University and industrial robotics groups need a low, open research car for indoor mapping, navigation and lane-keeping work. It must steer like a road car, so the product is a four-wheeled robot chassis with Ackermann steering. Users load their own equipment on top, read and touch a screen on board, and change the battery without unloading. They drive on dry floors, over door sills and up access ramps.

It must carry these units:
- a depth camera, 165 x 40 x 30 mm
- a scanning lidar, 52 mm across
- a computer, 66 x 94 x 30 mm
- a touch monitor, 325 x 194 mm, 1.05 kg, VESA 75

The maker is a small robot builder with a general machine and sheet-metal shop. Printing, casting, moulding, coating and electronics firms are within reach, as are the usual component dealers.

| Need | Target |
|---|---|
| Yearly volume | 200 |
| Payload on top | 20 kg |
| Mass without payload | 25 kg at most |
| Length, width, height at any steering angle | 900 x 700 x 400 mm at most |
| Ground clearance | 40 mm at least |
| Level speed, laden, nominal battery voltage | 1.2 m/s at least |
| Ramp, laden | 8% |
| Door sill, laden, at full speed | 15 mm |
| Left-to-right floor step with all wheels loaded | 35 mm |
| Turning radius, middle of rear axle | 1.5 m at most |
| Steering, lock to lock | 1 s at most |
| Running time at 110 W average | 1.5 h |
| Stopping distance after emergency stop, power lost | 1 m at most |
| Clear lidar view | 270 degrees at least |
| Press on the screen's top edge without tilting it | 15 N |

# The design

**What the floor asks of the car**

I plan on 20 kg of car and 20 kg of payload. An 8% ramp then takes 40 x 9.81 x 0.08 = 31 N, and rolling adds perhaps 8 N. The 35 mm floor step matters more to the layout, because a rigid frame on four wheels would lift one of them.

Springs at each wheel are the obvious answer. But the payload doubles the weight, so springs that sag 10 mm empty sag about 10 mm more when laden. That would take my 45 mm of clearance down to 35. One axle that swings about a lengthwise pivot keeps the height constant. On a 500 mm track, 35 mm needs 4 degrees; I allow 5, which gives 500 x sin 5° = 44 mm.

The front axle is the wrong one to swing. Its steering arms pass 8 mm above the floor plate, and 4 degrees would drop them 14 mm at the plate's edge. So the rear axle swings and the front one is fixed.

**Two plates and a narrow waist**

A folded tub would be stiff, but its contents could be reached only from above. I use two flat 6061 plates, 4.76 mm below and 3.42 mm above, held 100 mm apart by eight slotted posts. At 200 a year, laser-cut plates need no tooling, and most units bolt to a flat face. The servo sets the gap: its top comes within 2 mm of the deck.

At full lock the rear corner of the inner front tyre comes in to 175 mm from the centre line. The body therefore narrows to 300 mm behind the front axle and widens again towards the rear. Thin 5052 side panels close the waist and screw into the posts' slots.

The payload sits ahead of the deck opening, between posts 280 mm apart. On a 200 mm wide strip, 200 N gives 200 x 280 / 4 = 14 N m, or 36 MPa. The deck's edges then carry it to posts 232 mm apart. Taken as 60 mm wide, each sees 100 x 232 / 4 = 5.8 N m, or 50 MPa.

**Driving a swinging axle**

One motor with a differential needs a gear case and half-shafts in the swinging part, and a wheel that loses grip takes the drive with it. Two gearmotors in line need neither, and software sets their speeds in a bend.

Each is a 24 V, 100 W brushed motor with an 18:1 planetary box, rated at 4.2 N m. The ramp needs 39 N x 0.09 m / 2 = 1.8 N m per wheel. At 24 V the wheels turn at 175 rpm, which is 1.65 m/s on 180 mm tyres; at 22.2 V it is about 1.5 m/s. Smaller 125 mm wheels would leave the motor carrier only 25 mm off the ground.

The motors hang on milled end plates in a folded 3 mm channel. A block at its middle holds a 20 mm steel shaft, which turns in two 6004 bearings 42 mm apart. The axle load of about 200 N acts 81 mm behind the rear bearing, giving 16 N m, and both motors at peak can add 24. The shaft then sees 40 N m / 785 mm³ = 51 MPa. Rubber buffers under the deck end the swing.

**Steering in a straight line**

A single track rod between the arms would be the simplest linkage. It skews and moves fore and aft as the arms turn, so a straight sensor and plain stops cannot act on it. I put a carriage on a 12 mm profile rail, with a tie rod to each arm. A slide potentiometer reads the carriage, and two polyurethane stops meet it at 26 mm, with the rail block still 11 mm inside the rail's end.

The arms are 70 mm long and point 20 degrees inward. At the working stroke of 25 mm the inner wheel turns 28 degrees and the outer 21. True geometry would ask about 22 of the outer wheel, and I accept that scrub. The turning radius comes to about 1.35 m.

I estimate 3.6 N m at the servo to steer when laden. The servo is rated at 2 and stalls at 6.9, so it can give that only briefly. A sprung saver on its output gives way at 4.5, so a hard knock on a tyre slips the saver before it overloads the gears. Stop to stop is 109 degrees, which takes 0.36 s at 300 degrees/s unloaded.

**The front beam and the door sill**

The front beam is one 6.35 mm plate. The wheel stands 86 mm outside its kingpin, so 100 N there gives 8.6 N m. Gussets widen the plate to 44 mm at the 10 mm kingpin hole, and the stress is 8,600 / (34 x 6.35² / 6) = 38 MPa.

For a 15 mm sill at top speed I estimate 195 MPa, against a yield of 240. That means some 520 N on the wheel. The wheel's two 6001 bearings are 16 mm apart, so the outer one sees 520 x 65 / 16 = 2.1 kN, close to its static rating of about 2.4.

Each knuckle is a milled 6061 block on two bronze bushes, between two thrust bearings. The kingpins and axles are turned C45 steel.

**How the pieces are made**

Flat pieces are laser-cut, with accurate holes drilled, reamed or tapped afterwards. Trays, panels and the motor channel are folded from 5052, which bends without cracking at these radii. In the motor channel and the battery straps, holes placed from a bend get extra clearance. Posts, the carriage and the monitor's upright are sawn from stock sections. Milling is kept mostly for pieces that hold a bearing, a shaft, a motor or the steering rail. Most aluminium is left plain, the motor channel, driver guard and sensor plates are painted black, and turned steel is zinc plated.

**Power, stopping and leads**

A 22.2 V, 10 Ah pack holds 222 Wh, or 2.0 h at 110 W. It lies across the waist on a sliding tray.

The emergency stop opens a main relay and drops a brake relay for each motor, so two contacts in series cut each drive. The dropped relays lay the motors across resistors, which brakes the car without power. A chopper resistor takes braking energy that the pack refuses.

The motor leads cross to the body in free bows and enter through glands in the tail panel, so the swing does not pull on them. Deck leads end in plugs reached through the deck opening or at the monitor.

**Sensors and screen**

The camera sits at the nose and the lidar just behind it, scanning above the camera's top edge. The monitor stands at the rear on two friction hinges of 1.3 N m each. They hold 2.6 / 0.135 = 19 N at its top edge.

**Building and servicing it**

The front axle is built and centred on the bench, then stood on the floor plate. The electrical units, swing housing and tail panel follow, then the rear axle, posts, boards and computer. The battery slides in from the right, the side panels close the waist, and the fitted deck goes on. Monitor and wheels come last.

To change the battery, the user takes off the right side panel, pulls two plugs through the deck opening and removes two screws from below.

**Check against the brief**

- Required units: met. Camera, lidar, computer and monitor are drawn at the brief's sizes, the monitor with 1.05 kg and VESA 75 holes.
- Yearly volume 200: not shown; the shop's hours per car are still to be added up.
- Payload 20 kg: met at rest, about 50 of 240 MPa at the deck's edges, if it is centred just ahead of the deck opening. Centred over the servo, it would sag the deck by about 2 mm, which is all the gap there, so that place is missed until I stiffen the deck or lengthen the posts.
- Mass up to 25 kg: met without the brakes, which have 2 kg left. The pieces add up to about 23 kg, 3 more than I planned on, which raises the laden loads above by about 8%.
- Size up to 900 x 700 x 400 mm: met. At full lock it is 813 mm long and 600 wide, and 354 high at the monitor's highest tilt.
- Ground clearance 40 mm: met, 45 mm under the floor's screw heads.
- Speed 1.2 m/s: met, about 1.5 m/s at 22.2 V.
- Ramp 8%: met, 1.9 N m needed of 4.2 at the true mass.
- Door sill 15 mm: not shown, to be tested. With the 8% added, the beam sees about 210 of 240 MPa and the front wheel bearings 2.3 of about 2.4 kN. Before release those bearings need a wider spacing or a larger size. I have not worked out the notch at the beam's kingpin hole, nor the sill load on the deck, the kingpins' threaded ends, the gearboxes' output shafts, the rear shaft and its housing, and must do so first.
- Floor step 35 mm: met, 44 mm.
- Turning radius up to 1.5 m: met, about 1.35 m.
- Steering time up to 1 s: met by calculation, 0.36 s unloaded and 0.84 s laden; to be tested laden. With the 8% added, the servo needs 3.9 of its 6.9 N m and takes 109 / (300 x (1 - 3.9 / 6.9)) = 0.84 s. A servo that stalls at 5.9 N m, in the same case and at the same unloaded speed, would take 1.1 s.
- Running time 1.5 h: met by calculation, 2.0 h at 110 W.
- Stopping distance up to 1 m: estimated at 0.5 m on the level; to be tested. On a ramp it is missed until the car has the brakes described below.
- Lidar view 270 degrees: met. The monitor masks about 35 degrees, which leaves 325, though tall payloads will mask more. What rises over 60 mm above the deck has to stay within 45 degrees to each side of straight back from the lidar.
- Screen press 15 N: met, 19 N at the hinges' rated torque. Worn, the pair must still hold 15 x 0.135 = 2.0 N m, which its supplier has to confirm.
- Battery change without unloading: met if the payload leaves the deck opening free. The car stays on its wheels: one screw sits 150 - 108 = 42 mm in from each side of the waist, with 48 mm of room below its head. A 2.5 mm hex key, with arms of about 18 and 56 mm, reaches it from that side, though only by feel.

I accept one weak spot: the body is open, so it suits dry floors only.

There is no parking brake, so an unpowered car creeps on a ramp, at an estimated 0.2 m/s or less on 8%. Laden, it can run into someone, so each gearmotor needs a spring-applied brake that closes when power is lost and holds at least twice the 43 x 9.81 x 0.08 x 0.09 / 2 = 1.5 N m that the ramp puts on each rear wheel. On the motor's shaft that is 2 x 1.5 / 18 = 0.17 N m. Each encoder ends 41 mm from the centre line and the swing block takes 20 of that, which leaves 21 mm. I expect such a brake to be about 30 mm long, so the motors, and the rear wheels with them, probably have to move outward. That move, the choice of brake, its coil's supply and lead across the swing, and the load on the gearbox when it closes at speed are still to be worked out.

The model below has no brakes, so holding on a ramp without power is missed. I will not release it until they are in.

design.py (build123d, millimetres) builds the pieces and their assembly, and ends with product, the parts list, where each made piece names the folder of its shop programs. Its other words: bodies: what moves as one, the first standing still; joins: how the copies of a body hold; joints: a tree, each at 0 in the pose drawn; stops: copies that meet at the end of a range; loops: pins that close a linkage; couples: gears, screws, belts and cables; rolls: how it runs on the floor; cables: drawn only; order: each copy with the way it comes from, and how far; show: about six seconds of the product at work; along: threaded on before the wire is fixed; carries: the load of its use; yearly: how many are made in a year; spec: the ratings, loads, sizes and flows of such a product; drives: what moves each axis; tools: tool points with their payload; unit: two parts of one bought reducer or screw. Part 1 of 3:

FILE: design.py
"""Ackermann steering robot chassis. The nose points to -y, the robot's left is +x, the front axle lies at y = 0."""

import math
from functools import cache

from build123d import *


UP, DOWN, LEFT, RIGHT, FORE, AFT = (0, 0, 1), (0, 0, -1), (1, 0, 0), (-1, 0, 0), (0, -1, 0), (0, 1, 0)
SIDES = (1, -1)
ON, UNDER = (Align.CENTER, Align.CENTER, Align.MIN), (Align.CENTER, Align.CENTER, Align.MAX)
PITCH = {3: 0.5, 4: 0.7, 5: 0.8, 8: 1.25, 10: 1.5, 12: 1.75}
CLEAR = {3: 3.4, 4: 4.5, 5: 5.5}
LOOSE = {4: 5, 5: 6}  # holes that are placed from a bend
SINK = {3: 6.8, 4: 9}  # ISO 10642 countersinks
DOWEL, DOWEL_TIGHT, DOWEL_SLIP, DOWEL_SLOT, DOWEL_DRILL, DOWEL_DEPTHS = (4, 10), 3.99, 4.03, 6, 3.8, (6, 7.5)  # ISO 2338 pins, pressed flush into the plates


def both(points):
    """The points and their mirror images across the centre plane, the left side first."""
    return [(side * p[0], *p[1:]) for side in SIDES for p in points]


def grid(x, y, wide, long):
    """The four corners of a hole pattern."""
    return [(x + i * wide / 2, y + j * long / 2) for i in SIDES for j in SIDES]


def circle(radius, count, start=0):
    return [(radius * math.cos(a), radius * math.sin(a)) for a in (math.radians(start + 360 * k / count) for k in range(count))]


def shifted(points, x, y):
    return [(x + a, y + b) for a, b in points]


def level(points, z):
    return [(x, y, z) for x, y in points]


def upright(points, y):
    return [(x, y, z) for x, z in points]


# Stock sheet
THIN, MEDIUM, PLATE, THICK, HEAVY = 1.9, 3.04, 3.42, 4.76, 6.35
BEND_R = 2

# Wheels
WHEELBASE, TRACK, WHEEL_R, TYRE_W, TREADS = 600, 500, 90, 46, 22
RIM_R, SPOKES, WHEEL_SEAT = 76, 5, 243
EARS, EAR_AT, EAR_START, EAR_R, EAR_ROOT_R, EAR_BLEND = 3, 20, 30, 5, 19, 5
WHEEL_SCREWS = circle(EAR_AT, EARS, EAR_START)  # they go through the hub into the rim, so their heads show on the inside
HUB_D, FLANGE_D, FLANGE_T, SPIGOT_D, SPIGOT_L, AXLE_D = 32, 52, 5, 20, 7, 12
HUB_L, HUB_SPACER_L = 32, 6
SLIT_W, CROSS_SLIT, SLIT_SAW, SLIT_SAW_AT = 1.2, -19, 32, (20.5, -26)
CLAMP_AT, CLAMP_SEAT, CLAMP_BORE = (10, -25.5), 4, 7.5
DRIVE_HUB_L = 17
KEY_W, KEY_L, KEY_SEAT, KEYWAY_W, KEYWAY_TO = 4, 18, 3.5, 4.05, 7.8  # DIN 6885 key and keyways for a 12 mm shaft

# Body
FLOOR_Z, POST_L, POST_W, POST_THREAD = 55, 100, 20, 15
FLOOR_UNDER, DECK_UNDER = FLOOR_Z - THICK, FLOOR_Z + POST_L
DECK_Z = DECK_UNDER + PLATE
NOSE_Y, WING_X, WAIST_X, WAIST_FRONT, WAIST_REAR = -50, 208, 150, 102, 415
WING_REAR = (WING_X, 38)
HALF_OUTLINE = [(155, NOSE_Y), (WING_X, -18), WING_REAR, (WAIST_X, WAIST_FRONT), (WAIST_X, WAIST_REAR), (WING_X, WAIST_REAR + WING_X - WAIST_X)]
DECK_TAIL = 613
FLOOR_TAIL = 554
OPENING, OPENING_Y = (126, 119), 342
WAIST_POSTS_Y, SLANT_POST = (108, 340), 60  # the last one stands this far along the 45 degree flare
FLARE = math.sqrt(0.5)
POSTS = [(100, NOSE_Y + POST_W / 2), *[(WAIST_X - POST_W / 2, y) for y in WAIST_POSTS_Y],
         (WAIST_X + (SLANT_POST - POST_W / 2) * FLARE, WAIST_REAR + (SLANT_POST + POST_W / 2) * FLARE)]
SPARE_HOLES = both([(124, -40), (189, 8), (176, 61), (140, 193), (140, 275), (138, 415)])
DECK_SPARE_HOLES = [*both([(88, 244)]), (-35, 98), (-35, 201)]
ACCESSORY_HOLES = [*grid(-90, 153, 76, 41), *grid(0, 201, 94, 62), (-27, 170), (-27, 232), (95, 510), (-120, 481),
                   *both([(119, 288), (97, 370), (140, 447), (120, 510)])]
SPARE_PORT, SPARE_PORT_D = (0, 133), 22
LEAD_PORT, LEAD_PORT_D = (-58, 478), 12
SOCKET_AT, SOCKET_HOLE, SOCKET_L, CAP_T = (58, 484), 8.3, 13, 1  # 5.5 x 2.1 charging socket, M8 x 1, on the ring of its dust cap
PANEL_H, PANEL_LIP, PANEL_FLARE, PANEL_SCREW_Z = 108, 19, 78, 40
PANEL_Z = (FLOOR_UNDER + DECK_Z) / 2
CHEVRON = [(0, 0), (22, 18), (38, 18), (20, 0), (38, -18), (22, -18)]
CHEVRONS_Y, CHEVRON_ON_FLARE = (155, 255, 355), 14
BUTTON_AT, BUTTON_HOLE = (164, 479), 22.3

# Tail panel
TAIL_Y, TAIL_W, TAIL_SCREW_Y, CLINCH_HOLE = 532, 410, 547, 5.4
TAIL_TOP_X, TAIL_FOOT_X = (-120, 120), (-180, -45, 45, 180)
GLAND_AT, GLAND_HOLE, GLAND_L, GLAND_THREAD = (60, 130), 20.3, 24, 9  # M20 x 1.5 glands
GLAND_BORES = {"motor": (6, 2.8), "encoder": (4, -3.4)}  # diameter and offset of each lead

# Front axle
BEAM_Z, BEAM_W, KING_X = 120, 40, 164
BEAM_TOP = BEAM_Z + HEAVY
SHELF_W, SHELF_Y, BEAM_POSTS = 160, 172, both([(62, 160)])
GUSSET_Y, SHELF_WINDOW, SHELF_WINDOW_AT = 80, 50, (-40, 120)
PEDESTAL, PEDESTAL_Y, PEDESTAL_PAD, PEDESTAL_R = (100, 10, 40), 20, (36, 8), 3
PEDESTAL_SCREWS = grid(0, 79, 25, 25)
BULKHEAD, BULKHEAD_Y = (150, 10, 60), PEDESTAL_Y + PEDESTAL[1] + PEDESTAL_PAD[1]
BULKHEAD_Z, BULKHEAD_BACK = BEAM_Z - BULKHEAD[2], BULKHEAD_Y + BULKHEAD[1]
BEAM_SCREWS = both([(x, BULKHEAD_Y + BULKHEAD[1] / 2) for x in (25, 66)])
BRACKET_W, BRACKET_T, BRACKET_HOLE, PEDESTAL_BRACKET_X, BULKHEAD_BRACKET_X = 17, 3.5, 11, 40, 69
BRACKETS = both([(PEDESTAL_BRACKET_X, PEDESTAL_Y), (BULKHEAD_BRACKET_X, BULKHEAD_Y)])
BRACKET_FEET = [(x, y - BRACKET_HOLE) for x, y in BRACKETS]
KNUCKLE_IN, KNUCKLE_OUT, KNUCKLE_W, KNUCKLE_H = -19, 45, 45, 44
THRUST_D, THRUST_H, THRUST_SEAT, THRUST_TOP, THRUST_LOW = 30, 9, 30.6, 1, 5  # 51103 thrust bearings
KINGPIN_D, KINGPIN_HEAD, KINGPIN_PLAY, KINGPIN_STUD, KINGPIN_PILOT = 17, 3.5, 0.15, 22, 4.5
KINGPIN_Z = WHEEL_R - KNUCKLE_H / 2 + THRUST_LOW - THRUST_H - KINGPIN_PLAY
KINGPIN_SOCKET, KINGPIN_LEAD_IN = (6, 8), 11
BUSH_D, BUSH_L, BUSH_FIT = 21, 12, 0.04  # sold r7 for an H7 bore
RING_FIT = 0.008  # inner rings sit on k5 seats; outer rings slide in H7 bores
AXLE_BEARING, AXLE_SEAT, AXLE_SPACER_L = (12, 28, 8), 17, 8  # 6001 bearings
AXLE_HEAD, AXLE_RECESS, AXLE_L, AXLE_THREAD = (16, 2.5), (22, 3.5), 68, 16
AXLE_KEY_AT = 56  # the key lets the wheel hold its axle while the nut is tightened
AXLE_WASHER, SWING_WASHER = (8.4, 21, 4), (13, 26, 5)
CLIP_AT, CLIP_GROOVE = AXLE_SEAT + 2 * AXLE_BEARING[2] + AXLE_SPACER_L, (29.4, 1.3)  # DIN 472 groove
ARM_L, ARM_ANGLE, ARM_TIP_R, ARM_SCREWS = 70, 20, 8, grid(10, 0, 48, 34)
ARM_DOWELS = [(22, side * 17) for side in SIDES]
ARM_TIP = (-ARM_L * math.sin(math.radians(ARM_ANGLE)), ARM_L * math.cos(math.radians(ARM_ANGLE)))
ARM_Z = WHEEL_R - KNUCKLE_H / 2

# Steering linkage
RAIL_L, RAIL_Z, RAIL_SCREWS_X = 120, 100, range(-50, 51, 25)  # MGN12 rail
BLOCK, BLOCK_HOLES, BLOCK_THREAD = (45.4, 13, 27), 20, 3.5  # MGN12H block
CARRIAGE, CARRIAGE_T, CARRIAGE_Y, CARRIAGE_Z = (60, 50, 35), 4, BULKHEAD_BACK + BLOCK[1], 80
STROKE, STOP_D, STOP_L = 26, 14, 14
STOPS = both([(CARRIAGE[0] / 2 + STROKE + STOP_D / 2, CARRIAGE_Y + CARRIAGE_T / 2)])  # they hang from the beam and meet the carriage
TIE_PIN, DRAG_PIN, POT_Y, POT_SCREWS_X = (18, 76), (-22, 101), 76, 38
BALL_W, ROD_SPACER_L, ROD_END_L, ROD_GRIP, ROD_THREAD = 8, 2, 27, 10, 15  # M5 rod ends to DIN ISO 12240-4
TIE_Z = ARM_Z + ROD_SPACER_L + BALL_W / 2
DRAG_Z = CARRIAGE_Z + CARRIAGE_T + ROD_SPACER_L + BALL_W / 2
SERVO_AT, SERVO, SERVO_OFFSET, HORN_L, HORN_T = (50, 126), (65, 30, 48), -17.5, 32, 6
SERVO_HOLES, SERVO_LEAD_SLOT = grid(SERVO_OFFSET, 0, 75, 17), 8
# The servo saver's arm rides up its sprung cam at 4.5 N m (105 N on one tyre): above the 3.6 N m that steering needs, under the servo's stall.
SAVER_D, SAVER_L, SAVER_SLEEVE, SAVER_COLLAR = 22, 22, 12, (16, 1)
HORN_Z = DRAG_Z + BALL_W / 2 + ROD_SPACER_L
HORN_PIN = (SERVO_AT[0], SERVO_AT[1] - HORN_L)
ARM_PIN = (KING_X + ARM_TIP[0], ARM_TIP[1])
TIE_ROD_L = round(math.dist(TIE_PIN, ARM_PIN) - 2 * (ROD_END_L - ROD_GRIP))
DRAG_LINK_L = round(math.dist(DRAG_PIN, HORN_PIN) - 2 * (ROD_END_L - ROD_GRIP))

# Service openings in the floor, under the servo and linkage, the kingpins and the arms' bolts
HATCH, HATCH_AT, KINGPIN_PORT, KEY_PORT = (110, 82), (23, 105), 32, 12

# Rear axle
SWING, RATIO = 5, 18
# Swing block and motor plates are screwed to the carrier's floor and front wall; its rear wall stands clear of them.
CARRIER_X, CARRIER_W, CARRIER_PLAY, CARRIER_LOW, CARRIER_HIGH, CARRIER_R, CARRIER_HOLE = 223, 70, 1, -37, 23, 4, 30
CARRIER_FRONT, CARRIER_SEAT, FOOT_SCREW_Y = WHEELBASE - CARRIER_W / 2, CARRIER_LOW + MEDIUM, 18
MOTOR_TONGUE, MOTOR_PLATE_HIGH, MOTOR_PLATE_R, MOTOR_PLATE_SCREWS_Z = 10, 35, 6, (-18, 14)
MOTOR_FLANGE_W, MOTOR_FLANGE_T = 78, 2  # this shoulder stops on the carrier's end, which sets toe and camber
MOTOR_PLATE_T = MOTOR_TONGUE + MOTOR_FLANGE_T
MOTOR_X, MOTOR_D, MOTOR_PILOT, MOTOR_SCREWS, MOTOR_SCREW_SEAT = CARRIER_X - MOTOR_TONGUE, 60, 36, circle(24, 4), (9.5, 7.5)
GEARBOX_L, MOTOR_L, ENCODER_L, MOTOR_SHAFT_L, KEY_AT = 55, 95, 22, 36, 24
SWING_BLOCK, SWING_BLOCK_CHAMFER, SWING_BLOCK_SCREWS, SWING_BLOCK_FOOT = (40, 55), CARRIER_R + 0.5, grid(0, 0, 28, 32), both([(14, FOOT_SCREW_Y)])
SWING_BEARING, SWING_SPACER_L = (20, 42, 12), 30  # 6004 bearings
HOUSING, HOUSING_Y, HOUSING_LIP, HOUSING_R = (60, 60, 65), 525, 36, 8
HOUSING_SCREWS, HOUSING_DOWELS = both([(22, -50), (22, -22)]), [(0, -52), (0, -8)]
COVER_W, COVER_HOLE, COVER_SCREWS = 58, 36, grid(0, 0, 42, 42)
SWING_COLLAR_D, SWING_THREAD = 26, 22
SWING_SEAT_L = 2 * SWING_BEARING[2] + SWING_SPACER_L
BUFFER = (20, 30)
BUFFER_X = (DECK_UNDER - BUFFER[1] - WHEEL_R - CARRIER_HIGH / math.cos(math.radians(SWING))) / math.tan(math.radians(SWING)) - BUFFER[0] / 2
BUFFERS = both([(BUFFER_X, CARRIER_FRONT)])

# Battery and electrics
# The pack stays strapped to its tray. With two plugs pulled and two screws taken out from below, the tray slides out of its guide, behind the right side panel.
BATTERY, BATTERY_Y, BATTERY_PORTS = (190, 78, 65), 229, {"Battery plug": (57, 36), "Charge plug": (34, 56)}
PAD_L, PAD_T, PAD_SQUEEZED, PAD_X = 40, 5, 3.4, 70
TRAY_L, TRAY_WALL, TRAY_PLAY, TRAY_SCREW_X, STRAP_W, STRAP_Y, STUD = 236, 22, 1, 108, 20, 22, (4, 12)
TRAY_SCREWS, STRAP_STUDS = both([(TRAY_SCREW_X, 0)]), grid(0, 0, 2 * TRAY_SCREW_X, 2 * STRAP_Y)
TRAY_HALF = BATTERY[1] / 2 + TRAY_PLAY + THIN
GUIDE_W, GUIDE_PLAY, GUIDE_FLARE = 14, 0.4, (24, 9)
GUIDE_HALF = TRAY_HALF + GUIDE_PLAY
GUIDE_SCREWS = grid(0, 0, 200, 2 * GUIDE_HALF + GUIDE_W)
BOARD_T, BOARD_R, BOARD_INSET, STANDOFF_L = 1.6, 3, 4, 10
CONTROLLER, CONTROLLER_AT = (100, 66), (-12, 319)
DRIVER, DRIVER_AT = (140, 92), (15, 402)
CONTROLLER_SOCKETS = {"supply": (-44, 15), "serial": (-44, 1), "CAN": (-44, -14), "potentiometer": (-12, -27), "servo": (12, -27), "stop": (44, 12),
                      "deck": (44, -0.5), "branch": (34, -4.5), "right encoder": (-26, 27), "driver": (0, 27), "left encoder": (26, 27)}
DRIVER_SOCKETS = {"supply": (62, -8), "left motor": (14, 21), "right motor": (-38, 21), "logic": (-15, -35), "stop": (46, 41), "resistor": (47, 21)}
BOARD_Z = FLOOR_Z + STANDOFF_L
GUARD_POST_L, GUARD_OVER, GUARD_SKIRT = 50, 4, 16
GUARD_Z = BOARD_Z + BOARD_T + GUARD_POST_L
COMPUTER, COMPUTER_AT, COMPUTER_POST_L, COMPUTER_EARS = (66, 94, 30), (-95, 370), 60, (50, 104)
COMPUTER_Z = FLOOR_Z + COMPUTER_POST_L
COMPUTER_PORTS = {"serial": ("Serial adapter", -18, 23), "touch": ("USB plug", 18, 23), "lidar": ("Sensor plug", -36, 13), "camera": ("Sensor plug", -18, 13), "video": ("HDMI plug", 4, 13)}
SERVO_CONVERTER_AT, LOGIC_CONVERTER_AT, MONITOR_CONVERTER_AT, RELAY_AT, BUS_AT = (105, 328), (-95, 370), (-95, 480), (100, 480), (112, 404)
CONVERTER, RELAY, BUS, MODULE_EARS, EAR_T = (44, 44, 20), (30, 34, 28), (30, 44, 16), 28, 2
FUSE_BLOCK, FUSE_BLOCK_AT = (30, 44, 24), (56, 320)  # under the deck's opening
RESISTOR, RESISTOR_AT, RESISTOR_FOOT, RESISTOR_LUGS = (14, 50, 15), (60, 486), (8, 10, 2.5), (2, 70)  # 50 W case RE75 of MIL-PRF-18546
RESISTOR_HOLES = [(side * 21.4 / 2, side * 39.7 / 2) for side in SIDES]
RESISTOR_SCREWS = shifted(RESISTOR_HOLES, *RESISTOR_AT)
MODULE_SCREWS = [(x, y + side * MODULE_EARS) for x, y in (SERVO_CONVERTER_AT, LOGIC_CONVERTER_AT, MONITOR_CONVERTER_AT, RELAY_AT, BUS_AT, FUSE_BLOCK_AT)
                 for side in SIDES]
CLIP_X, CLIP_BASE, CLIP_WAY, BUTTON_CLIP, SWITCH_CLIP = -22, 2, (9, 4), (54, 416), (-90, 450)
CLIPS = [((CLIP_X, 152, DECK_UNDER), LEFT), ((CLIP_X, 262, DECK_UNDER), LEFT), ((CLIP_X, 160, BEAM_TOP), LEFT), ((*BUTTON_CLIP, DECK_UNDER), LEFT), ((*SWITCH_CLIP, DECK_UNDER), AFT)]


def board_holes(size, at=(0, 0)):
    return grid(*at, size[0] - 2 * BOARD_INSET, size[1] - 2 * BOARD_INSET)


CONTROLLER_POSTS, DRIVER_POSTS = board_holes(CONTROLLER, CONTROLLER_AT), board_holes(DRIVER, DRIVER_AT)
BOARD_POSTS = CONTROLLER_POSTS + DRIVER_POSTS
COMPUTER_POSTS = grid(*COMPUTER_AT, *COMPUTER_EARS)

# Sensors
CAMERA, CAMERA_Y, CAMERA_Z, CAMERA_PITCH = (165, 40, 30), -14, 184, 17
CAMERA_PLATE, CAMERA_PLATE_Y, CAMERA_PLATE_SCREWS, CAMERA_SCREWS = (76, 26), -22, both([(32, -6)]), both([(14, 0)])
LIDAR_Y, LIDAR_D, LIDAR_POST_L, LIDAR_PLATE_D, LIDAR_PORT = 51, 52, 28, 68, 18
LIDAR_POSTS, LIDAR_PLATE_SCREWS = circle(23, 3, 90), circle(29.5, 3, 270)
SENSOR_Z = DECK_Z + PLATE

# Monitor and stand; the monitor's sizes run from the hinge axis
STAND_BASE, STAND_BASE_Y = (30, 56), 498
STAND_SCREWS = [(0, -18), (0, 5)]
UPRIGHT, UPRIGHT_Y, UPRIGHT_SCREWS_X, BAR_SCREWS = (30, 12, 40), 518, 8, [(x, 0) for x in (-11, 0, 11)]
UPRIGHT_Z = DECK_Z + THICK
HINGE_Y, HINGE_RISE, HINGE_LEAF, LEAN = 526, 8, 2.5, 13
BAR_L, HINGE_X, HINGE_FOOT, HINGE_R, HINGE_PIN_R = 74, 24, (16, 13, 2), 4, 2
HINGE_FOOT_HOLES, HINGE_SEAT = both([(4, UPRIGHT_Y - HINGE_Y)]), PLATE - HINGE_RISE
HINGE_BOLTS = both(shifted(HINGE_FOOT_HOLES, HINGE_X, HINGE_Y - UPRIGHT_Y))
TILT = (-3.5, 30)  # the hinges' lugs keep the monitor off the stop button and the leads
HINGE_Z = UPRIGHT_Z + UPRIGHT[2] + HINGE_RISE
FRAME_W, FRAME_AT, FRAME_Y, FRAME_WINDOW, VESA_SPACER_L = 86, 13, 5, (62, 64), 10
VESA = grid(0, FRAME_AT, 75, 75)  # VESA MIS-D 75
LEAF_X, LEAF, LEAF_LUG = 37, (8, 27), (10, 4)
LEAF_HOLES = [(LEAF_X, 13), (LEAF_X, 22)]
LEAF_SCREWS = both(LEAF_HOLES)
MONITOR, MONITOR_LOW, MONITOR_BOX = (325, 11, 194), -59, (94, 17, 190)
MONITOR_Y = FRAME_Y + MEDIUM + VESA_SPACER_L
HDMI_Z, POWER_Z, TOUCH_Z = 99, 70, 9
FERRITE, FERRITE_RUN = (4, 16, 28), [(-13, 449), (25, 423)]  # it lies on the deck, on a straight run of the HDMI lead
FERRITE_Z = DECK_Z + FERRITE[1] / 2


def facing(point, way, across=None):
    """A place whose z axis points along way."""
    return Plane(point, x_dir=across, z_dir=way).location


def drill(points, way, d, depth):
    """Holes in the face that looks along way."""
    with Locations(*[facing(p, way) for p in points]):
        Cylinder(d / 2, depth, align=UNDER, mode=Mode.SUBTRACT)


def tap(points, way, size, depth):
    """Blind tapped holes, drilled three pitches deeper than the thread."""
    drill(points, way, size, depth)
    drill(points, way, size - PITCH[size], depth + 3 * PITCH[size])


def seat_dowels(points, way):
    """A reamed hole and a slot, which slip over two pins that stand in line along y."""
    hole, slot = points
    drill(points, way, DOWEL_DRILL, DOWEL_DEPTHS[1])
    drill([hole], way, DOWEL_SLIP, DOWEL_DEPTHS[0])
    with BuildSketch(Plane(slot, x_dir=AFT, z_dir=way), mode=Mode.PRIVATE) as mouth:
        SlotOverall(DOWEL_SLOT, DOWEL_SLIP)
    extrude(mouth.sketch, -DOWEL_DEPTHS[0], mode=Mode.SUBTRACT)


def sink(points, way, size):
    with Locations(*[facing(p, way) for p in points]):
        Cone(0, SINK[size] / 2, SINK[size] / 2, align=UNDER, mode=Mode.SUBTRACT)


def pierce(points, d):
    with Locations(*points):
        Circle(d / 2, mode=Mode.SUBTRACT)


def turned(profile):
    """The half section of a round piece, from its (radius, z) corners."""
    with BuildSketch(Plane.XZ) as section:
        Polygon(*profile, align=None)
    return section.sketch


def ring(bore, outside, start, end, edge=0.3):
    """The half section of a ring with a lead-in at its outer end."""
    r, R = bore / 2, outside / 2
    return [(r, start), (R, start), (R, end - edge), (R - edge, end), (r, end)]


def folded(plane, line, t, r):
    """The section of a bent strip. One face runs along line, and the metal lies to its left."""
    points = [Vector(p) for p in line]
    ways = [(b - a).normalized() for a, b in zip(points, points[1:])]
    left = [Vector(-w.Y, w.X) for w in [ways[0], *ways, ways[-1]]]
    other = [p + (a + b) * (t / (1 + a.dot(b))) for p, a, b in zip(points, left, left[1:])]
    with BuildSketch(plane) as section:
        Polygon(*points[::-1], *other, align=None)
        for p, q, a, b in zip(points[1:], other[1:], ways, ways[1:]):
            inside, outside = (q, p) if a.cross(b).Z > 0 else (p, q)
            fillet(section.vertices().sort_by_distance(inside)[0], r)
            fillet(section.vertices().sort_by_distance(outside)[0], r + t)
    return section.sketch


def plate_outline(tail):
    half = [*HALF_OUTLINE, (WING_X, tail)]
    with BuildSketch() as outline:
        Polygon(*half, *[(-x, y) for x, y in reversed(half)], align=None)
        fillet(outline.vertices(), 2)
    return outline.sketch


# ---------------------------------------------------------------- body

DECK_TAPS = shifted(CAMERA_PLATE_SCREWS, 0, CAMERA_PLATE_Y) + shifted(LIDAR_PLATE_SCREWS, 0, LIDAR_Y)
DECK_SINKS = [(x, TAIL_SCREW_Y) for x in TAIL_TOP_X] + BUFFERS
FLOOR_TAPS = {3: BOARD_POSTS + COMPUTER_POSTS + RESISTOR_SCREWS, 4: BRACKET_FEET + MODULE_SCREWS + shifted(GUIDE_SCREWS, 0, BATTERY_Y)}
FLOOR_DRILLS, FLOOR_DOWELS = [(x, TAIL_SCREW_Y) for x in TAIL_FOOT_X], shifted(HOUSING_DOWELS, 0, HOUSING_Y)


def make_deck_plate():
    with BuildPart() as deck:
        extrude(plate_outline(DECK_TAIL), PLATE)
        with BuildSketch(), Locations((0, OPENING_Y)):
            RectangleRounded(*OPENING, 2)
        extrude(amount=PLATE, mode=Mode.SUBTRACT)
        for points, d in ((both(POSTS) + SPARE_HOLES + DECK_SPARE_HOLES, CLEAR[5]),
                          (ACCESSORY_HOLES + shifted(CAMERA_SCREWS, 0, CAMERA_PLATE_Y), CLEAR[3]), (both([BUTTON_AT]), BUTTON_HOLE),
                          ([SPARE_PORT], SPARE_PORT_D), ([LEAD_PORT], LEAD_PORT_D), ([SOCKET_AT], SOCKET_HOLE), ([(0, LIDAR_Y)], LIDAR_PORT + 6),
                          (shifted(STAND_SCREWS, 0, STAND_BASE_Y) + DECK_SINKS, CLEAR[4]), (DECK_TAPS, 3)):
            drill(level(points, PLATE), UP, d, PLATE)
        sink(level(DECK_SINKS, PLATE), UP, 4)
    return deck.part


def make_floor_plate():
    with BuildPart() as floor:
        extrude(plate_outline(FLOOR_TAIL), THICK)
        with BuildSketch():
            with Locations(HATCH_AT):
                RectangleRounded(*HATCH, 6)
            with Locations(*both([(KING_X, 0)])):
                Circle(KINGPIN_PORT / 2)
            with Locations(*both([ARM_PIN])):
                Circle(KEY_PORT / 2)
        extrude(amount=THICK, mode=Mode.SUBTRACT)
        for points, d in ((both(POSTS) + SPARE_HOLES + BEAM_POSTS + shifted(HOUSING_SCREWS, 0, HOUSING_Y), CLEAR[5]),
                          (shifted(TRAY_SCREWS, 0, BATTERY_Y), CLEAR[5]), (FLOOR_DRILLS, CLEAR[4]), (FLOOR_DOWELS, DOWEL_TIGHT), (FLOOR_TAPS[3], 3), (FLOOR_TAPS[4], 4)):
            drill(level(points, THICK), UP, d, THICK)
    return floor.part


SLOT_SIDE = [(3.1, 10), (3.1, 8.2), (5.5, 8.2), (5.5, 6.6), (2.8, 3.9)]  # 2020 profile, slot 6
POST_QUARTER = [(10, 9), (9.7, 9.7), (9, 10), *SLOT_SIDE, *[(-x, y) for x, y in reversed(SLOT_SIDE)]]
POST_SECTION = [(x * c - y * s, x * s + y * c) for c, s in ((1, 0), (0, 1), (-1, 0), (0, -1)) for x, y in POST_QUARTER]
POST_CORE = 5 - PITCH[5]


def make_post(length=POST_L):
    with BuildPart() as post:
        with BuildSketch():
            Polygon(*POST_SECTION, align=None)
            Circle(POST_CORE / 2, mode=Mode.SUBTRACT)
        extrude(amount=length)
        drill([(0, 0, length)], UP, 5, POST_THREAD)
        drill([(0, 0, 0)], DOWN, 5, POST_THREAD)
    return post.part


def make_beam_post():
    return make_post(BEAM_Z - FLOOR_Z)


# The side panel's origin is its rear bend; turned over, the same piece fits the other side.
LIP_WAY = (Vector(WING_REAR) - Vector(WAIST_X, WAIST_FRONT)).normalized()
PANEL_LINE = [(PANEL_FLARE * FLARE, PANEL_FLARE * FLARE), (0, 0), (0, WAIST_FRONT - WAIST_REAR),
              (PANEL_LIP * LIP_WAY.X, WAIST_FRONT - WAIST_REAR + PANEL_LIP * LIP_WAY.Y)]
PANEL_WAIST = Plane((0, -WAIST_REAR, 0), x_dir=AFT, z_dir=LEFT)
PANEL_SLANT = Plane((0, 0, 0), x_dir=(FLARE, FLARE, 0), z_dir=(FLARE, -FLARE, 0))
PANEL_SCREWS = [plane.location * Pos(along, side * PANEL_SCREW_Z) for plane, along in
                (*[(PANEL_WAIST, y) for y in WAIST_POSTS_Y], (PANEL_SLANT, SLANT_POST)) for side in SIDES]


def make_side_panel():
    with BuildPart() as panel:
        extrude(folded(Plane.XY, PANEL_LINE, THIN, BEND_R), PANEL_H / 2, both=True)
        for plane, tips in ((PANEL_WAIST, CHEVRONS_Y), (PANEL_SLANT, [CHEVRON_ON_FLARE])):
            with BuildSketch(plane), Locations(*[(tip, 0) for tip in tips]):
                Polygon(*CHEVRON[::-1], align=None)
            extrude(amount=THIN, mode=Mode.SUBTRACT)
        with Locations(*PANEL_SCREWS):
            Cylinder(CLEAR[4] / 2, 4 * THIN, mode=Mode.SUBTRACT)
    return panel.part


TAIL_LINE = [(FLOOR_TAIL - TAIL_Y, POST_L), (0, POST_L), (0, 0), (FLOOR_TAIL - TAIL_Y, 0)]


def make_tail_panel():
    with BuildPart() as panel:
        extrude(folded(Plane.YZ, TAIL_LINE, THIN, BEND_R), TAIL_W / 2, both=True)
        for points, d in (([(0, WHEEL_R)], CARRIER_HOLE), (both([GLAND_AT]), GLAND_HOLE)):
            drill(upright(shifted(points, 0, -FLOOR_Z), 0), FORE, d, THIN)
        drill([(x, TAIL_SCREW_Y - TAIL_Y, POST_L) for x in TAIL_TOP_X], UP, CLINCH_HOLE, THIN)
        drill([(x, TAIL_SCREW_Y - TAIL_Y, 0) for x in TAIL_FOOT_X], DOWN, CLINCH_HOLE, THIN)
    return panel.part


# ---------------------------------------------------------------- front axle

BEAM_TAPS = {3: both([(POT_SCREWS_X, POT_Y)]), 4: shifted(SERVO_HOLES, *SERVO_AT), 5: STOPS}
GUSSET_ROOT = (SHELF_W / 2, GUSSET_Y)
GUSSET_TURN = math.atan2(GUSSET_Y, GUSSET_ROOT[0] - KING_X) - math.acos(BEAM_W / 2 / math.dist(GUSSET_ROOT, (KING_X, 0)))
GUSSET_TIP = (KING_X + BEAM_W / 2 * math.cos(GUSSET_TURN), BEAM_W / 2 * math.sin(GUSSET_TURN))


def make_axle_beam():
    with BuildPart() as beam:
        with BuildSketch() as outline:
            SlotCenterToCenter(2 * KING_X, BEAM_W)
            Rectangle(SHELF_W, SHELF_Y, align=(Align.CENTER, Align.MIN))
            Polygon(*both([(KING_X, 0)])[::-1], GUSSET_TIP, *both([GUSSET_ROOT]), both([GUSSET_TIP])[1], align=None)
            fillet([v for v in outline.vertices() if abs(v.X) < SHELF_W], 8)
            with Locations(SHELF_WINDOW_AT):
                RectangleRounded(SHELF_WINDOW, SHELF_WINDOW, 8, mode=Mode.SUBTRACT)
            with Locations((SERVO_AT[0] + SERVO_OFFSET, SERVO_AT[1])):
                RectangleRounded(SERVO[0] + 1, SERVO[1] + 1, 1, mode=Mode.SUBTRACT)
                Rectangle(SHELF_W / 2, SERVO_LEAD_SLOT, align=(Align.MIN, Align.CENTER), mode=Mode.SUBTRACT)  # the servo's leads pass here
            pierce(both([(KING_X, 0)]), 10)
            pierce(BEAM_SCREWS + BEAM_POSTS, CLEAR[5])
            pierce(BEAM_TAPS[3], CLEAR[3])
            pierce(BEAM_TAPS[4], 4)
            pierce(BEAM_TAPS[5], 5)
        extrude(amount=HEAVY)
        with Locations(*both([(KING_X, 0, 0)])):
            Cone(KINGPIN_LEAD_IN / 2, 0, KINGPIN_LEAD_IN / 2, align=ON, mode=Mode.SUBTRACT)
    return beam.part


PEDESTAL_HOLES = upright(shifted(PEDESTAL_SCREWS, 0, -FLOOR_Z), 0)
PEDESTAL_TAPS = both([(PEDESTAL_BRACKET_X, 0, BRACKET_HOLE)])


def make_pedestal():
    wide, thick, high = PEDESTAL
    with BuildPart() as pedestal:
        with BuildSketch(Plane.XZ) as face:
            Rectangle(wide, high, align=(Align.CENTER, Align.MIN))
            fillet(face.vertices().group_by(Axis.Y)[-1], PEDESTAL_R)
        extrude(amount=-thick)
        with Locations((0, thick + PEDESTAL_PAD[1] / 2, 0)):
            Box(*PEDESTAL_PAD, high, align=ON)
        drill(PEDESTAL_HOLES, FORE, CLEAR[3], thick + PEDESTAL_PAD[1])
        drill(PEDESTAL_TAPS, FORE, 4, thick)
    return pedestal.part


BULKHEAD_TAPS = {3: upright(shifted(PEDESTAL_SCREWS + [(x, RAIL_Z) for x in RAIL_SCREWS_X], 0, -BULKHEAD_Z), 0),
                 4: upright(shifted(both([(BULKHEAD_BRACKET_X, FLOOR_Z + BRACKET_HOLE)]), 0, -BULKHEAD_Z), 0)}
BULKHEAD_TOP_TAPS, BULKHEAD_THREAD = level(shifted(BEAM_SCREWS, 0, -BULKHEAD_Y), BULKHEAD[2]), 12


def make_bulkhead():
    with BuildPart() as bulkhead:
        Box(*BULKHEAD, align=(Align.CENTER, Align.MIN, Align.MIN))
        for size, points in BULKHEAD_TAPS.items():
            drill(points, FORE, size, BULKHEAD[1])
        tap(BULKHEAD_TOP_TAPS, UP, 5, BULKHEAD_THREAD)
    return bulkhead.part


ARM_THREAD = 9


def make_knuckle():
    top, mouth = KNUCKLE_H / 2, [(KNUCKLE_OUT, 0, 0)]
    with BuildPart() as knuckle:
        with Locations((KNUCKLE_IN, 0, 0)):
            Box(KNUCKLE_OUT - KNUCKLE_IN, KNUCKLE_W, KNUCKLE_H, align=(Align.MIN, Align.CENTER, Align.CENTER))
        drill([(0, 0, top)], UP, BUSH_D, KNUCKLE_H)
        drill([(0, 0, top)], UP, THRUST_SEAT, THRUST_TOP)
        drill([(0, 0, -top)], DOWN, THRUST_SEAT, THRUST_LOW)
        drill(mouth, LEFT, AXLE_BEARING[1], KNUCKLE_OUT - AXLE_SEAT)
        drill([(AXLE_SEAT, 0, 0)], LEFT, *AXLE_RECESS)
        drill([(CLIP_AT + CLIP_GROOVE[1], 0, 0)], LEFT, *CLIP_GROOVE)
        with Locations(facing(mouth[0], LEFT)):
            Cone(AXLE_BEARING[1] / 2, AXLE_BEARING[1] / 2 + 0.4, 0.4, align=UNDER, mode=Mode.SUBTRACT)
        tap(level(ARM_SCREWS, -top), DOWN, 4, ARM_THREAD)
        seat_dowels(level(ARM_DOWELS, -top), DOWN)
    return knuckle.part


def make_steering_arm():
    with BuildPart() as arm:
        with BuildSketch() as outline:
            with Locations((KNUCKLE_IN, 0)):
                Rectangle(KNUCKLE_OUT - KNUCKLE_IN, KNUCKLE_W, align=(Align.MIN, Align.CENTER))
            with Locations((ARM_TIP[0] / 2, ARM_TIP[1] / 2)):
                SlotCenterToCenter(ARM_L, 2 * ARM_TIP_R, rotation=90 + ARM_ANGLE)
            fillet(outline.vertices().sort_by_distance((0, KNUCKLE_W / 2))[0], 12)
            pierce([(0, 0)], THRUST_D + 1)
            pierce(ARM_SCREWS, CLEAR[4])
            pierce(ARM_DOWELS, DOWEL_TIGHT)
            pierce([ARM_TIP], 5.1)
        extrude(amount=THICK)
    return arm.part


def stud(size, shoulder, length, way=1, relief=2):
    """The profile of a threaded end, from the floor of its relief to the axis."""
    root, tip = size / 2 - 0.65 * PITCH[size], shoulder + way * length
    root = math.floor(10 * root) / 10
    rise = size / 2 - root
    return [(root, shoulder), (root, shoulder + way * relief), (size / 2, shoulder + way * (relief + rise)), (size / 2, tip - way * rise), (root, tip), (0, tip)]


KINGPIN_L, KINGPIN_R = BEAM_Z - KINGPIN_Z, KINGPIN_D / 2 - 0.015
KINGPIN_PROFILE = [(0, -KINGPIN_HEAD), (THRUST_D / 2 - 1, -KINGPIN_HEAD), (THRUST_D / 2, 1 - KINGPIN_HEAD), (THRUST_D / 2, 0), (KINGPIN_R, 0),
                   (KINGPIN_R, KINGPIN_L - 0.5), (KINGPIN_R - 0.5, KINGPIN_L), (4.98, KINGPIN_L), (4.98, KINGPIN_L + KINGPIN_PILOT),
                   *stud(10, KINGPIN_L + KINGPIN_PILOT, KINGPIN_STUD - KINGPIN_PILOT, relief=2.5)]


def make_kingpin():
    with BuildPart() as pin:
        revolve(turned(KINGPIN_PROFILE), Axis.Z)
        with BuildSketch(Plane.XY.offset(-KINGPIN_HEAD)):
            RegularPolygon(KINGPIN_SOCKET[0] / 2, 6, major_radius=False)
        extrude(amount=KINGPIN_SOCKET[1], mode=Mode.SUBTRACT)
        drill([(0, 0, -KINGPIN_HEAD)], DOWN, KINGPIN_SOCKET[0], KINGPIN_SOCKET[1] + 2)
    return pin.part


AXLE_TIGHT, AXLE_FREE, AXLE_SEAT_L = (AXLE_D + RING_FIT) / 2, AXLE_D / 2 - 0.01, CLIP_AT - AXLE_SEAT
AXLE_PROFILE = [(0, -AXLE_HEAD[1]), (AXLE_HEAD[0] / 2 - 0.5, -AXLE_HEAD[1]), (AXLE_HEAD[0] / 2, 0.5 - AXLE_HEAD[1]), (AXLE_HEAD[0] / 2, 0), (AXLE_TIGHT, 0),
                (AXLE_TIGHT, AXLE_SEAT_L - 0.5), (AXLE_FREE, AXLE_SEAT_L), (AXLE_FREE, AXLE_L - 0.5), (AXLE_FREE - 0.5, AXLE_L), *stud(8, AXLE_L, AXLE_THREAD)]


def make_front_axle():
    with BuildPart() as axle:
        revolve(turned(AXLE_PROFILE), Axis.Z)
        with BuildSketch(Plane.YZ.offset(-KEY_SEAT)), Locations((0, AXLE_KEY_AT)):
            SlotOverall(KEY_L, KEY_W, rotation=90)
        extrude(amount=-KEY_W, mode=Mode.SUBTRACT)
    return axle.part


# bore, outside and length of each turned spacer
SPACERS = {"Axle inner spacer": (12.1, 16, AXLE_SPACER_L), "Axle outer spacer": (24, 27.9, AXLE_SPACER_L), "Swing inner spacer": (20.1, 26, SWING_SPACER_L),
           "Swing outer spacer": (36, 41.9, SWING_SPACER_L), "Rod spacer": (5.1, 7.5, ROD_SPACER_L), "Monitor spacer": (4.2, 8, VESA_SPACER_L),
           "Hub spacer": (12.1, 16, HUB_SPACER_L)}


def make_spacer(name):
    bore, outside, length = SPACERS[name]
    with BuildPart() as spacer:
        revolve(turned(ring(bore, outside, 0, length)), Axis.Z)
    return spacer.part


HUB_BORE, HUB_SPIGOT_R = AXLE_D + 0.02, SPIGOT_D / 2 - 0.02
HUB_WHEEL_END = [(HUB_D / 2, -FLANGE_T), (FLANGE_D / 2 - 0.5, -FLANGE_T), (FLANGE_D / 2, 0.5 - FLANGE_T), (FLANGE_D / 2, -0.5), (FLANGE_D / 2 - 0.5, 0),
                 (HUB_SPIGOT_R, 0), (HUB_SPIGOT_R, SPIGOT_L - 0.5), (HUB_SPIGOT_R - 0.5, SPIGOT_L), (HUB_BORE / 2, SPIGOT_L)]
FRONT_HUB_PROFILE = [(HUB_BORE / 2, -HUB_L), (HUB_D / 2 - 0.5, -HUB_L), (HUB_D / 2, 0.5 - HUB_L), *HUB_WHEEL_END]
DRIVE_HUB_PROFILE = [(HUB_BORE / 2, -DRIVE_HUB_L), (HUB_D / 2 - 0.5, -DRIVE_HUB_L), (HUB_D / 2, 0.5 - DRIVE_HUB_L), *HUB_WHEEL_END]


def make_front_hub():
    with BuildPart() as hub:
        revolve(turned(FRONT_HUB_PROFILE), Axis.Z)
        with BuildSketch(mode=Mode.PRIVATE) as flange:
            Circle(EAR_ROOT_R)
            with Locations(*WHEEL_SCREWS):
                Circle(EAR_R)
            fillet([v for ear in WHEEL_SCREWS for v in flange.vertices().sort_by_distance(Vector(ear) / 2)[:2]], EAR_BLEND)
        with BuildSketch():
            Circle(FLANGE_D)
            add(flange.sketch, mode=Mode.SUBTRACT)
        extrude(amount=-FLANGE_T, mode=Mode.SUBTRACT)
        drill(level(WHEEL_SCREWS, 0), UP, CLEAR[4], FLANGE_T)
        with Locations((HUB_D / 2, 0, CROSS_SLIT)):
            Box(HUB_D, 2 * HUB_D, SLIT_W, mode=Mode.SUBTRACT)
        with BuildSketch(Plane.XZ), Locations((SLIT_SAW_AT[0], SLIT_SAW_AT[1] - HUB_L / 2)):
            SlotCenterToCenter(HUB_L, SLIT_SAW, rotation=90)
        extrude(amount=SLIT_W / 2, both=True, mode=Mode.SUBTRACT)
        x, z = CLAMP_AT
        drill([(x, HUB_D / 2, z)], AFT, CLAMP_BORE, HUB_D / 2 - CLAMP_SEAT)
        drill([(x, CLAMP_SEAT, z)], AFT, CLEAR[4], CLAMP_SEAT)
        drill([(x, 0, z)], AFT, 4, HUB_D / 2)
        Box(KEYWAY_TO, KEYWAY_W, 2 * HUB_L, align=(Align.MAX, Align.CENTER, Align.CENTER), mode=Mode.SUBTRACT)
    return hub.part


# ---------------------------------------------------------------- steering linkage

CARRIAGE_BLOCK_HOLES = upright(grid(0, RAIL_Z - CARRIAGE_Z, BLOCK_HOLES, BLOCK_HOLES), 0)
CARRIAGE_PIN_HOLES = level(shifted([*both([TIE_PIN]), DRAG_PIN], 0, -CARRIAGE_Y), 0)
CARRIAGE_POT_HOLE = [(0, POT_Y - CARRIAGE_Y, 0)]
POT_PIN_D, POT_PIN_END = 5.5, CARRIAGE_Z + CARRIAGE_T - BEAM_Z


def make_carriage():
    wide, deep, high = CARRIAGE
    with BuildPart() as carriage:
        with BuildSketch(Plane.YZ):
            Polygon((0, 0), (deep, 0), (deep, CARRIAGE_T), (CARRIAGE_T, CARRIAGE_T), (CARRIAGE_T, high), (0, high), align=None)
        extrude(amount=wide / 2, both=True)
        drill(CARRIAGE_BLOCK_HOLES, FORE, CLEAR[3], CARRIAGE_T)
        drill(CARRIAGE_PIN_HOLES, DOWN, 5.1, CARRIAGE_T)
        drill(CARRIAGE_POT_HOLE, DOWN, CLEAR[3], CARRIAGE_T)
    return carriage.part


def make_tie_rod(length=TIE_ROD_L):
    with BuildPart() as rod:
        Cylinder(2.5, length, align=ON)
        chamfer(rod.edges().filter_by(GeomType.CIRCLE), 0.5)
    return rod.part


def make_drag_link():
    return make_tie_rod(DRAG_LINK_L)


# ---------------------------------------------------------------- rear axle

CARRIER_FACE, CARRIER_BACK = -CARRIER_W / 2 - MEDIUM, CARRIER_W / 2 + CARRIER_PLAY + MEDIUM
CARRIER_LINE = [(CARRIER_FACE, CARRIER_HIGH), (CARRIER_FACE, CARRIER_LOW), (CARRIER_BACK, CARRIER_LOW), (CARRIER_BACK, CARRIER_HIGH)]
CARRIER_END_SCREWS = both([(MOTOR_X + MOTOR_TONGUE / 2, z) for z in MOTOR_PLATE_SCREWS_Z])
CARRIER_END_FOOT = both([(MOTOR_X + MOTOR_TONGUE / 2, side * FOOT_SCREW_Y) for side in SIDES])
SIDE_THREAD = 9


def make_rear_carrier():
    with BuildPart() as carrier:
        extrude(folded(Plane.YZ, CARRIER_LINE, MEDIUM, CARRIER_R), CARRIER_X, both=True)
        drill([(0, CARRIER_BACK, 0)], AFT, CARRIER_HOLE, CARRIER_BACK - CARRIER_FACE)
        for wall, foot, size in ((SWING_BLOCK_SCREWS, SWING_BLOCK_FOOT, 5), (CARRIER_END_SCREWS, CARRIER_END_FOOT, 4)):
            drill(upright(wall, CARRIER_FACE), FORE, LOOSE[size], MEDIUM)
            drill(level(foot, CARRIER_LOW), DOWN, LOOSE[size], MEDIUM)
    return carrier.part


# The motor plate's x points up. Both edges are tapped, so that one piece fits either end.
MOTOR_PLATE_TAPS = {**{(0, side, 0): [(z, side * CARRIER_W / 2, MOTOR_TONGUE / 2) for z in MOTOR_PLATE_SCREWS_Z] for side in SIDES},
                    RIGHT: [(CARRIER_SEAT, side * FOOT_SCREW_Y, MOTOR_TONGUE / 2) for side in SIDES]}


def make_motor_plate():
    with BuildPart() as plate:
        for start, thick, low, wide in ((0, MOTOR_TONGUE, CARRIER_SEAT, CARRIER_W), (MOTOR_TONGUE, MOTOR_FLANGE_T, CARRIER_LOW, MOTOR_FLANGE_W)):
            with BuildSketch(Plane.XY.offset(start)), Locations(((MOTOR_PLATE_HIGH + low) / 2, 0)):
                RectangleRounded(MOTOR_PLATE_HIGH - low, wide, MOTOR_PLATE_R)
            extrude(amount=thick)
        drill([(0, 0, MOTOR_PLATE_T)], UP, MOTOR_PILOT, MOTOR_PLATE_T)
        drill(level(MOTOR_SCREWS, MOTOR_PLATE_T), UP, CLEAR[5], MOTOR_PLATE_T)
        drill(level(MOTOR_SCREWS, MOTOR_PLATE_T), UP, *MOTOR_SCREW_SEAT)
        with Locations((0, 0, 0)):
            Cone(MOTOR_PILOT / 2 + 0.4, MOTOR_PILOT / 2, 0.4, align=ON, mode=Mode.SUBTRACT)
        for way, points in MOTOR_PLATE_TAPS.items():
            tap(points, way, 4, SIDE_THREAD)
    return plate.part


SWING_BLOCK_THREAD = 11


def make_swing_block():
    with BuildPart() as block:
        with Locations((0, 0, CARRIER_SEAT)):
            Box(SWING_BLOCK[0], CARRIER_W, SWING_BLOCK[1], align=ON)
        chamfer(block.edges().filter_by(Axis.X).group_by(Axis.Z)[0], SWING_BLOCK_CHAMFER)
        drill([(0, -CARRIER_W / 2, 0)], FORE, SWING_BEARING[0], CARRIER_W)
        tap(upright(SWING_BLOCK_SCREWS, -CARRIER_W / 2), FORE, 5, SWING_BLOCK_THREAD)
        tap(level(SWING_BLOCK_FOOT, CARRIER_SEAT), DOWN, 5, SWING_BLOCK_THREAD)
    return block.part


HOUSING_LOW, HOUSING_THREAD = FLOOR_Z - WHEEL_R, 14


def make_swing_housing():
    with BuildPart() as housing:
        with BuildSketch(Plane.XZ) as face:
            with Locations((0, HOUSING_LOW)):
                Rectangle(HOUSING[0], HOUSING[2], align=(Align.CENTER, Align.MIN))
            fillet(face.vertices().group_by(Axis.Y)[-1], HOUSING_R)
        extrude(amount=HOUSING[1])
        drill([(0, 0, 0)], AFT, HOUSING_LIP, HOUSING[1])
        drill([(0, 0, 0)], AFT, SWING_BEARING[1], SWING_SEAT_L)
        with Locations(facing((0, 0, 0), AFT)):
            Cone(SWING_BEARING[1] / 2, SWING_BEARING[1] / 2 + 0.4, 0.4, align=UNDER, mode=Mode.SUBTRACT)
        tap(upright(COVER_SCREWS, 0), AFT, 4, SIDE_THREAD)
        tap(level(HOUSING_SCREWS, HOUSING_LOW), DOWN, 5, HOUSING_THREAD)
        seat_dowels(level(HOUSING_DOWELS, HOUSING_LOW), DOWN)
    return housing.part


def make_swing_cover():
    with BuildPart() as cover:
        with BuildSketch():
            RectangleRounded(COVER_W, COVER_W, 8)
            pierce([(0, 0)], COVER_HOLE)
            pierce(COVER_SCREWS, CLEAR[4])
        extrude(amount=PLATE)
    return cover.part


SWING_COLLAR_L, SWING_R = CARRIER_FRONT - HOUSING_Y, SWING_BEARING[0] / 2
SWING_FRONT, SWING_REAR = 1 - SWING_SEAT_L, SWING_COLLAR_L + CARRIER_W - 1
SWING_PROFILE = [*stud(12, SWING_FRONT, SWING_THREAD, -1, 2.65)[::-1], (SWING_R - 0.5, SWING_FRONT), (SWING_R + RING_FIT / 2, SWING_FRONT + 0.5), (SWING_R + RING_FIT / 2, 0),
                 (SWING_COLLAR_D / 2, 0), (SWING_COLLAR_D / 2, SWING_COLLAR_L), (SWING_R - 0.015, SWING_COLLAR_L), (SWING_R - 0.015, SWING_REAR - 0.5),
                 (SWING_R - 0.515, SWING_REAR), *stud(12, SWING_REAR, SWING_THREAD, 1, 2.65)]


def make_swing_shaft():
    with BuildPart() as shaft:
        revolve(turned(SWING_PROFILE), Axis.Z)
    return shaft.part


def make_drive_hub():
    with BuildPart() as hub:
        revolve(turned(DRIVE_HUB_PROFILE), Axis.Z)
        drill(level(WHEEL_SCREWS, 0), UP, CLEAR[4], FLANGE_T)
        Box(KEYWAY_TO, KEYWAY_W, 2 * DRIVE_HUB_L, align=(Align.MIN, Align.CENTER, Align.CENTER), mode=Mode.SUBTRACT)
    return hub.part


# ---------------------------------------------------------------- battery, boards, sensor plates, stand

TRAY_LINE = [(-TRAY_HALF, TRAY_WALL), (-TRAY_HALF, 0), (TRAY_HALF, 0), (TRAY_HALF, TRAY_WALL)]

STRAP_HALF, STRAP_H = BATTERY[0] / 2 + TRAY_PLAY, BATTERY[2] + PAD_SQUEEZED
STRAP_LINE = [(-TRAY_L / 2, 0), (-STRAP_HALF, 0), (-STRAP_HALF, STRAP_H), (STRAP_HALF, STRAP_H), (STRAP_HALF, 0), (TRAY_L / 2, 0)]


def make_battery_tray():
    with BuildPart() as tray:
        extrude(folded(Plane.YZ, TRAY_LINE, THIN, BEND_R), TRAY_L / 2, both=True)
        drill(level(TRAY_SCREWS, THIN), UP, CLINCH_HOLE, THIN)
        drill(level(STRAP_STUDS, THIN), UP, STUD[0], THIN)
    return tray.part


def make_battery_strap():
    with BuildPart() as strap:
        extrude(folded(Plane.XZ, STRAP_LINE, THIN, BEND_R), STRAP_W / 2, both=True)
        drill(level(TRAY_SCREWS, THIN), UP, CLEAR[5], THIN)
    return strap.part


def make_tray_guide():
    """A fork with a flared mouth; its closed end stops the tray over its screw holes."""
    end, mouth, outside = TRAY_L / 2 + GUIDE_PLAY, -TRAY_L / 2 - GUIDE_FLARE[0], GUIDE_HALF + GUIDE_W
    half = [(end + GUIDE_W, outside), (mouth, outside), (mouth, GUIDE_HALF + GUIDE_FLARE[1]), (-TRAY_L / 2, GUIDE_HALF), (end, GUIDE_HALF)]
    with BuildPart() as guide:
        with BuildSketch() as outline:
            Polygon(*half, *[(x, -y) for x, y in reversed(half)], align=None)
            fillet([v for v in outline.vertices() if abs(v.Y) > GUIDE_HALF + 1], 1.5)
            pierce(GUIDE_SCREWS, CLEAR[4])
        extrude(amount=THICK)
        sink(level(GUIDE_SCREWS, THICK), UP, 4)
    return guide.part


GUARD_W, GUARD_HALF = DRIVER[0] + 2 * GUARD_OVER, DRIVER[1] / 2 + GUARD_OVER
GUARD_LINE = [(-GUARD_HALF, -GUARD_SKIRT), (-GUARD_HALF, 0), (GUARD_HALF, 0)]
VENT_W, VENT_AT, VENT_RADII = 2.5, (56, 6), range(12, 37, 6)  # the vents lie behind the deck's opening


def make_driver_guard():
    with BuildPart() as guard:
        extrude(folded(Plane.YZ, GUARD_LINE, THIN, BEND_R), GUARD_W / 2, both=True)
        with BuildSketch():
            for r in VENT_RADII:
                SlotArc(Edge.make_circle(r, Plane(VENT_AT), 90, 180), VENT_W)
        extrude(amount=THIN, mode=Mode.SUBTRACT)
        drill(level(board_holes(DRIVER), THIN), UP, CLEAR[3], THIN)
    return guard.part


def make_controller_board(size=CONTROLLER):
    with BuildPart() as board:
        with BuildSketch():
            RectangleRounded(*size, BOARD_R)
            pierce(board_holes(size), 3.2)
        extrude(amount=BOARD_T)
    return board.part


def make_driver_board():
    return make_controller_board(DRIVER)


def make_camera_plate():
    with BuildPart() as plate:
        with BuildSketch():
            RectangleRounded(*CAMERA_PLATE, 3)
            pierce(CAMERA_PLATE_SCREWS + CAMERA_SCREWS, CLEAR[3])
        extrude(amount=PLATE)
    return plate.part


def make_lidar_plate():
    with BuildPart() as plate:
        with BuildSketch():
            Circle(LIDAR_PLATE_D / 2)
            pierce([(0, 0)], LIDAR_PORT)
            pierce(LIDAR_POSTS + LIDAR_PLATE_SCREWS, CLEAR[3])
        extrude(amount=PLATE)
        sink(level(LIDAR_POSTS, 0), DOWN, 3)
    return plate.part


STAND_SINKS = both([(UPRIGHT_SCREWS_X, UPRIGHT_Y - STAND_BASE_Y)])
UPRIGHT_FOOT_TAPS, UPRIGHT_TOP_TAPS, HINGE_THREAD = both([(UPRIGHT_SCREWS_X, 0, 0)]), level(BAR_SCREWS, UPRIGHT[2]), 8


def make_stand_base():
    with BuildPart() as base:
        with BuildSketch():
            RectangleRounded(*STAND_BASE, 2)
            pierce(STAND_SCREWS + STAND_SINKS, CLEAR[4])
        extrude(amount=THICK)
        sink(level(STAND_SINKS, 0), DOWN, 4)
    return base.part


def make_stand_upright():
    with BuildPart() as post:
        Box(*UPRIGHT, align=ON)
        tap(UPRIGHT_FOOT_TAPS, DOWN, 4, SIDE_THREAD)
        tap(UPRIGHT_TOP_TAPS, UP, 3, HINGE_THREAD)
    return post.part


def make_hinge_bar():
    with BuildPart() as bar:
        with BuildSketch():
            RectangleRounded(BAR_L, UPRIGHT[1], 1)
            pierce(BAR_SCREWS + HINGE_BOLTS, CLEAR[3])
        extrude(amount=PLATE)
    return bar.part


def make_monitor_frame():
    with BuildPart() as frame:
        with BuildSketch():
            with Locations((0, FRAME_AT)):
                RectangleRounded(FRAME_W, FRAME_W, 5)
                RectangleRounded(*FRAME_WINDOW, 4, mode=Mode.SUBTRACT)
            pierce(VESA, CLEAR[4])
            pierce(LEAF_SCREWS, 3)
        extrude(amount=MEDIUM)
    return frame.part


# ---------------------------------------------------------------- bought: screws, nuts, bearings

HEADS = {"ISO4762": {3: (5.5, 3, 2.5), 4: (7, 4, 3), 5: (8.5, 5, 4)}, "ISO7380": {3: (5.7, 1.65, 2), 4: (7.6, 2.2, 2.5), 5: (9.5, 2.75, 3)},
         "ISO10642": {3: (6.72, 1.86, 2), 4: (8.96, 2.48, 2.5)}, "ISO7045": {3: (5.6, 2.4, 3), 4: (8, 3.1, 4.4)}}
NUTS = {"ISO10511 M3": (3, 5.5, 2.4, 4), "ISO10511 M4": (4, 7, 3.2, 5), "ISO7040 M5": (5, 8, 4.7, 6.2), "ISO7040 M8": (8, 13, 6.8, 9.2), "ISO7040 M10": (10, 16, 8.4, 11.4),
        "ISO7040 M12": (12, 18, 10.8, 14.4), "ISO4035 M5": (5, 8, 2.5, 2.5)}


@cache
def make_screw(code):
    standard, size = code.split(" M")
    d, length = map(int, size.split("x"))
    across, high, key = HEADS[standard][d]
    r, R, tip = d / 2, across / 2, 0.12 * d
    head = {"ISO4762": [(r, 0), (R, 0), (R, 0.9 * high), (0.9 * R, high), (0, high)],
            "ISO7380": [(r, 0), (R, 0), (R, 0.15 * high), (0.9 * R, 0.4 * high), (0.7 * R, 0.75 * high), (0.42 * R, high), (0, high)],
            "ISO7045": [(r, 0), (R, 0), (R, 0.45 * high), (0.85 * R, 0.8 * high), (0.6 * R, high), (0, high)],
            "ISO10642": [(r, -high), (R, 0), (0, 0)]}[standard]
    with BuildPart() as screw:
        revolve(turned([(0, -length), (r - tip, -length), (r, tip - length), *head]), Axis.Z)
        with BuildSketch(Plane.XY.offset(head[-1][1])):
            if standard == "ISO7045":
                Rectangle(key, key / 5)
                Rectangle(key / 5, key)
            else:
                RegularPolygon(key / 2, 6, major_radius=False)
        extrude(amount=-0.55 * high, mode=Mode.SUBTRACT)
    return screw.part


@cache
def make_nut(code):
    d, flats, body, high = NUTS[code]
    with BuildPart() as nut:
        with BuildSketch():
            RegularPolygon(flats / 2, 6, major_radius=False)
        extrude(amount=body)
        if high > body:
            with Locations((0, 0, body)):
                Cone(0.47 * flats, 0.4 * flats, high - body, align=ON)
        drill([(0, 0, high)], UP, d, high)
    return nut.part


@cache
def make_ring(bore, outside, thick):
    """A washer, bush, sleeve or bearing ring."""
    with BuildPart() as part:
        Cylinder(outside / 2, thick, align=ON)
        Hole(bore / 2)
    return part.part
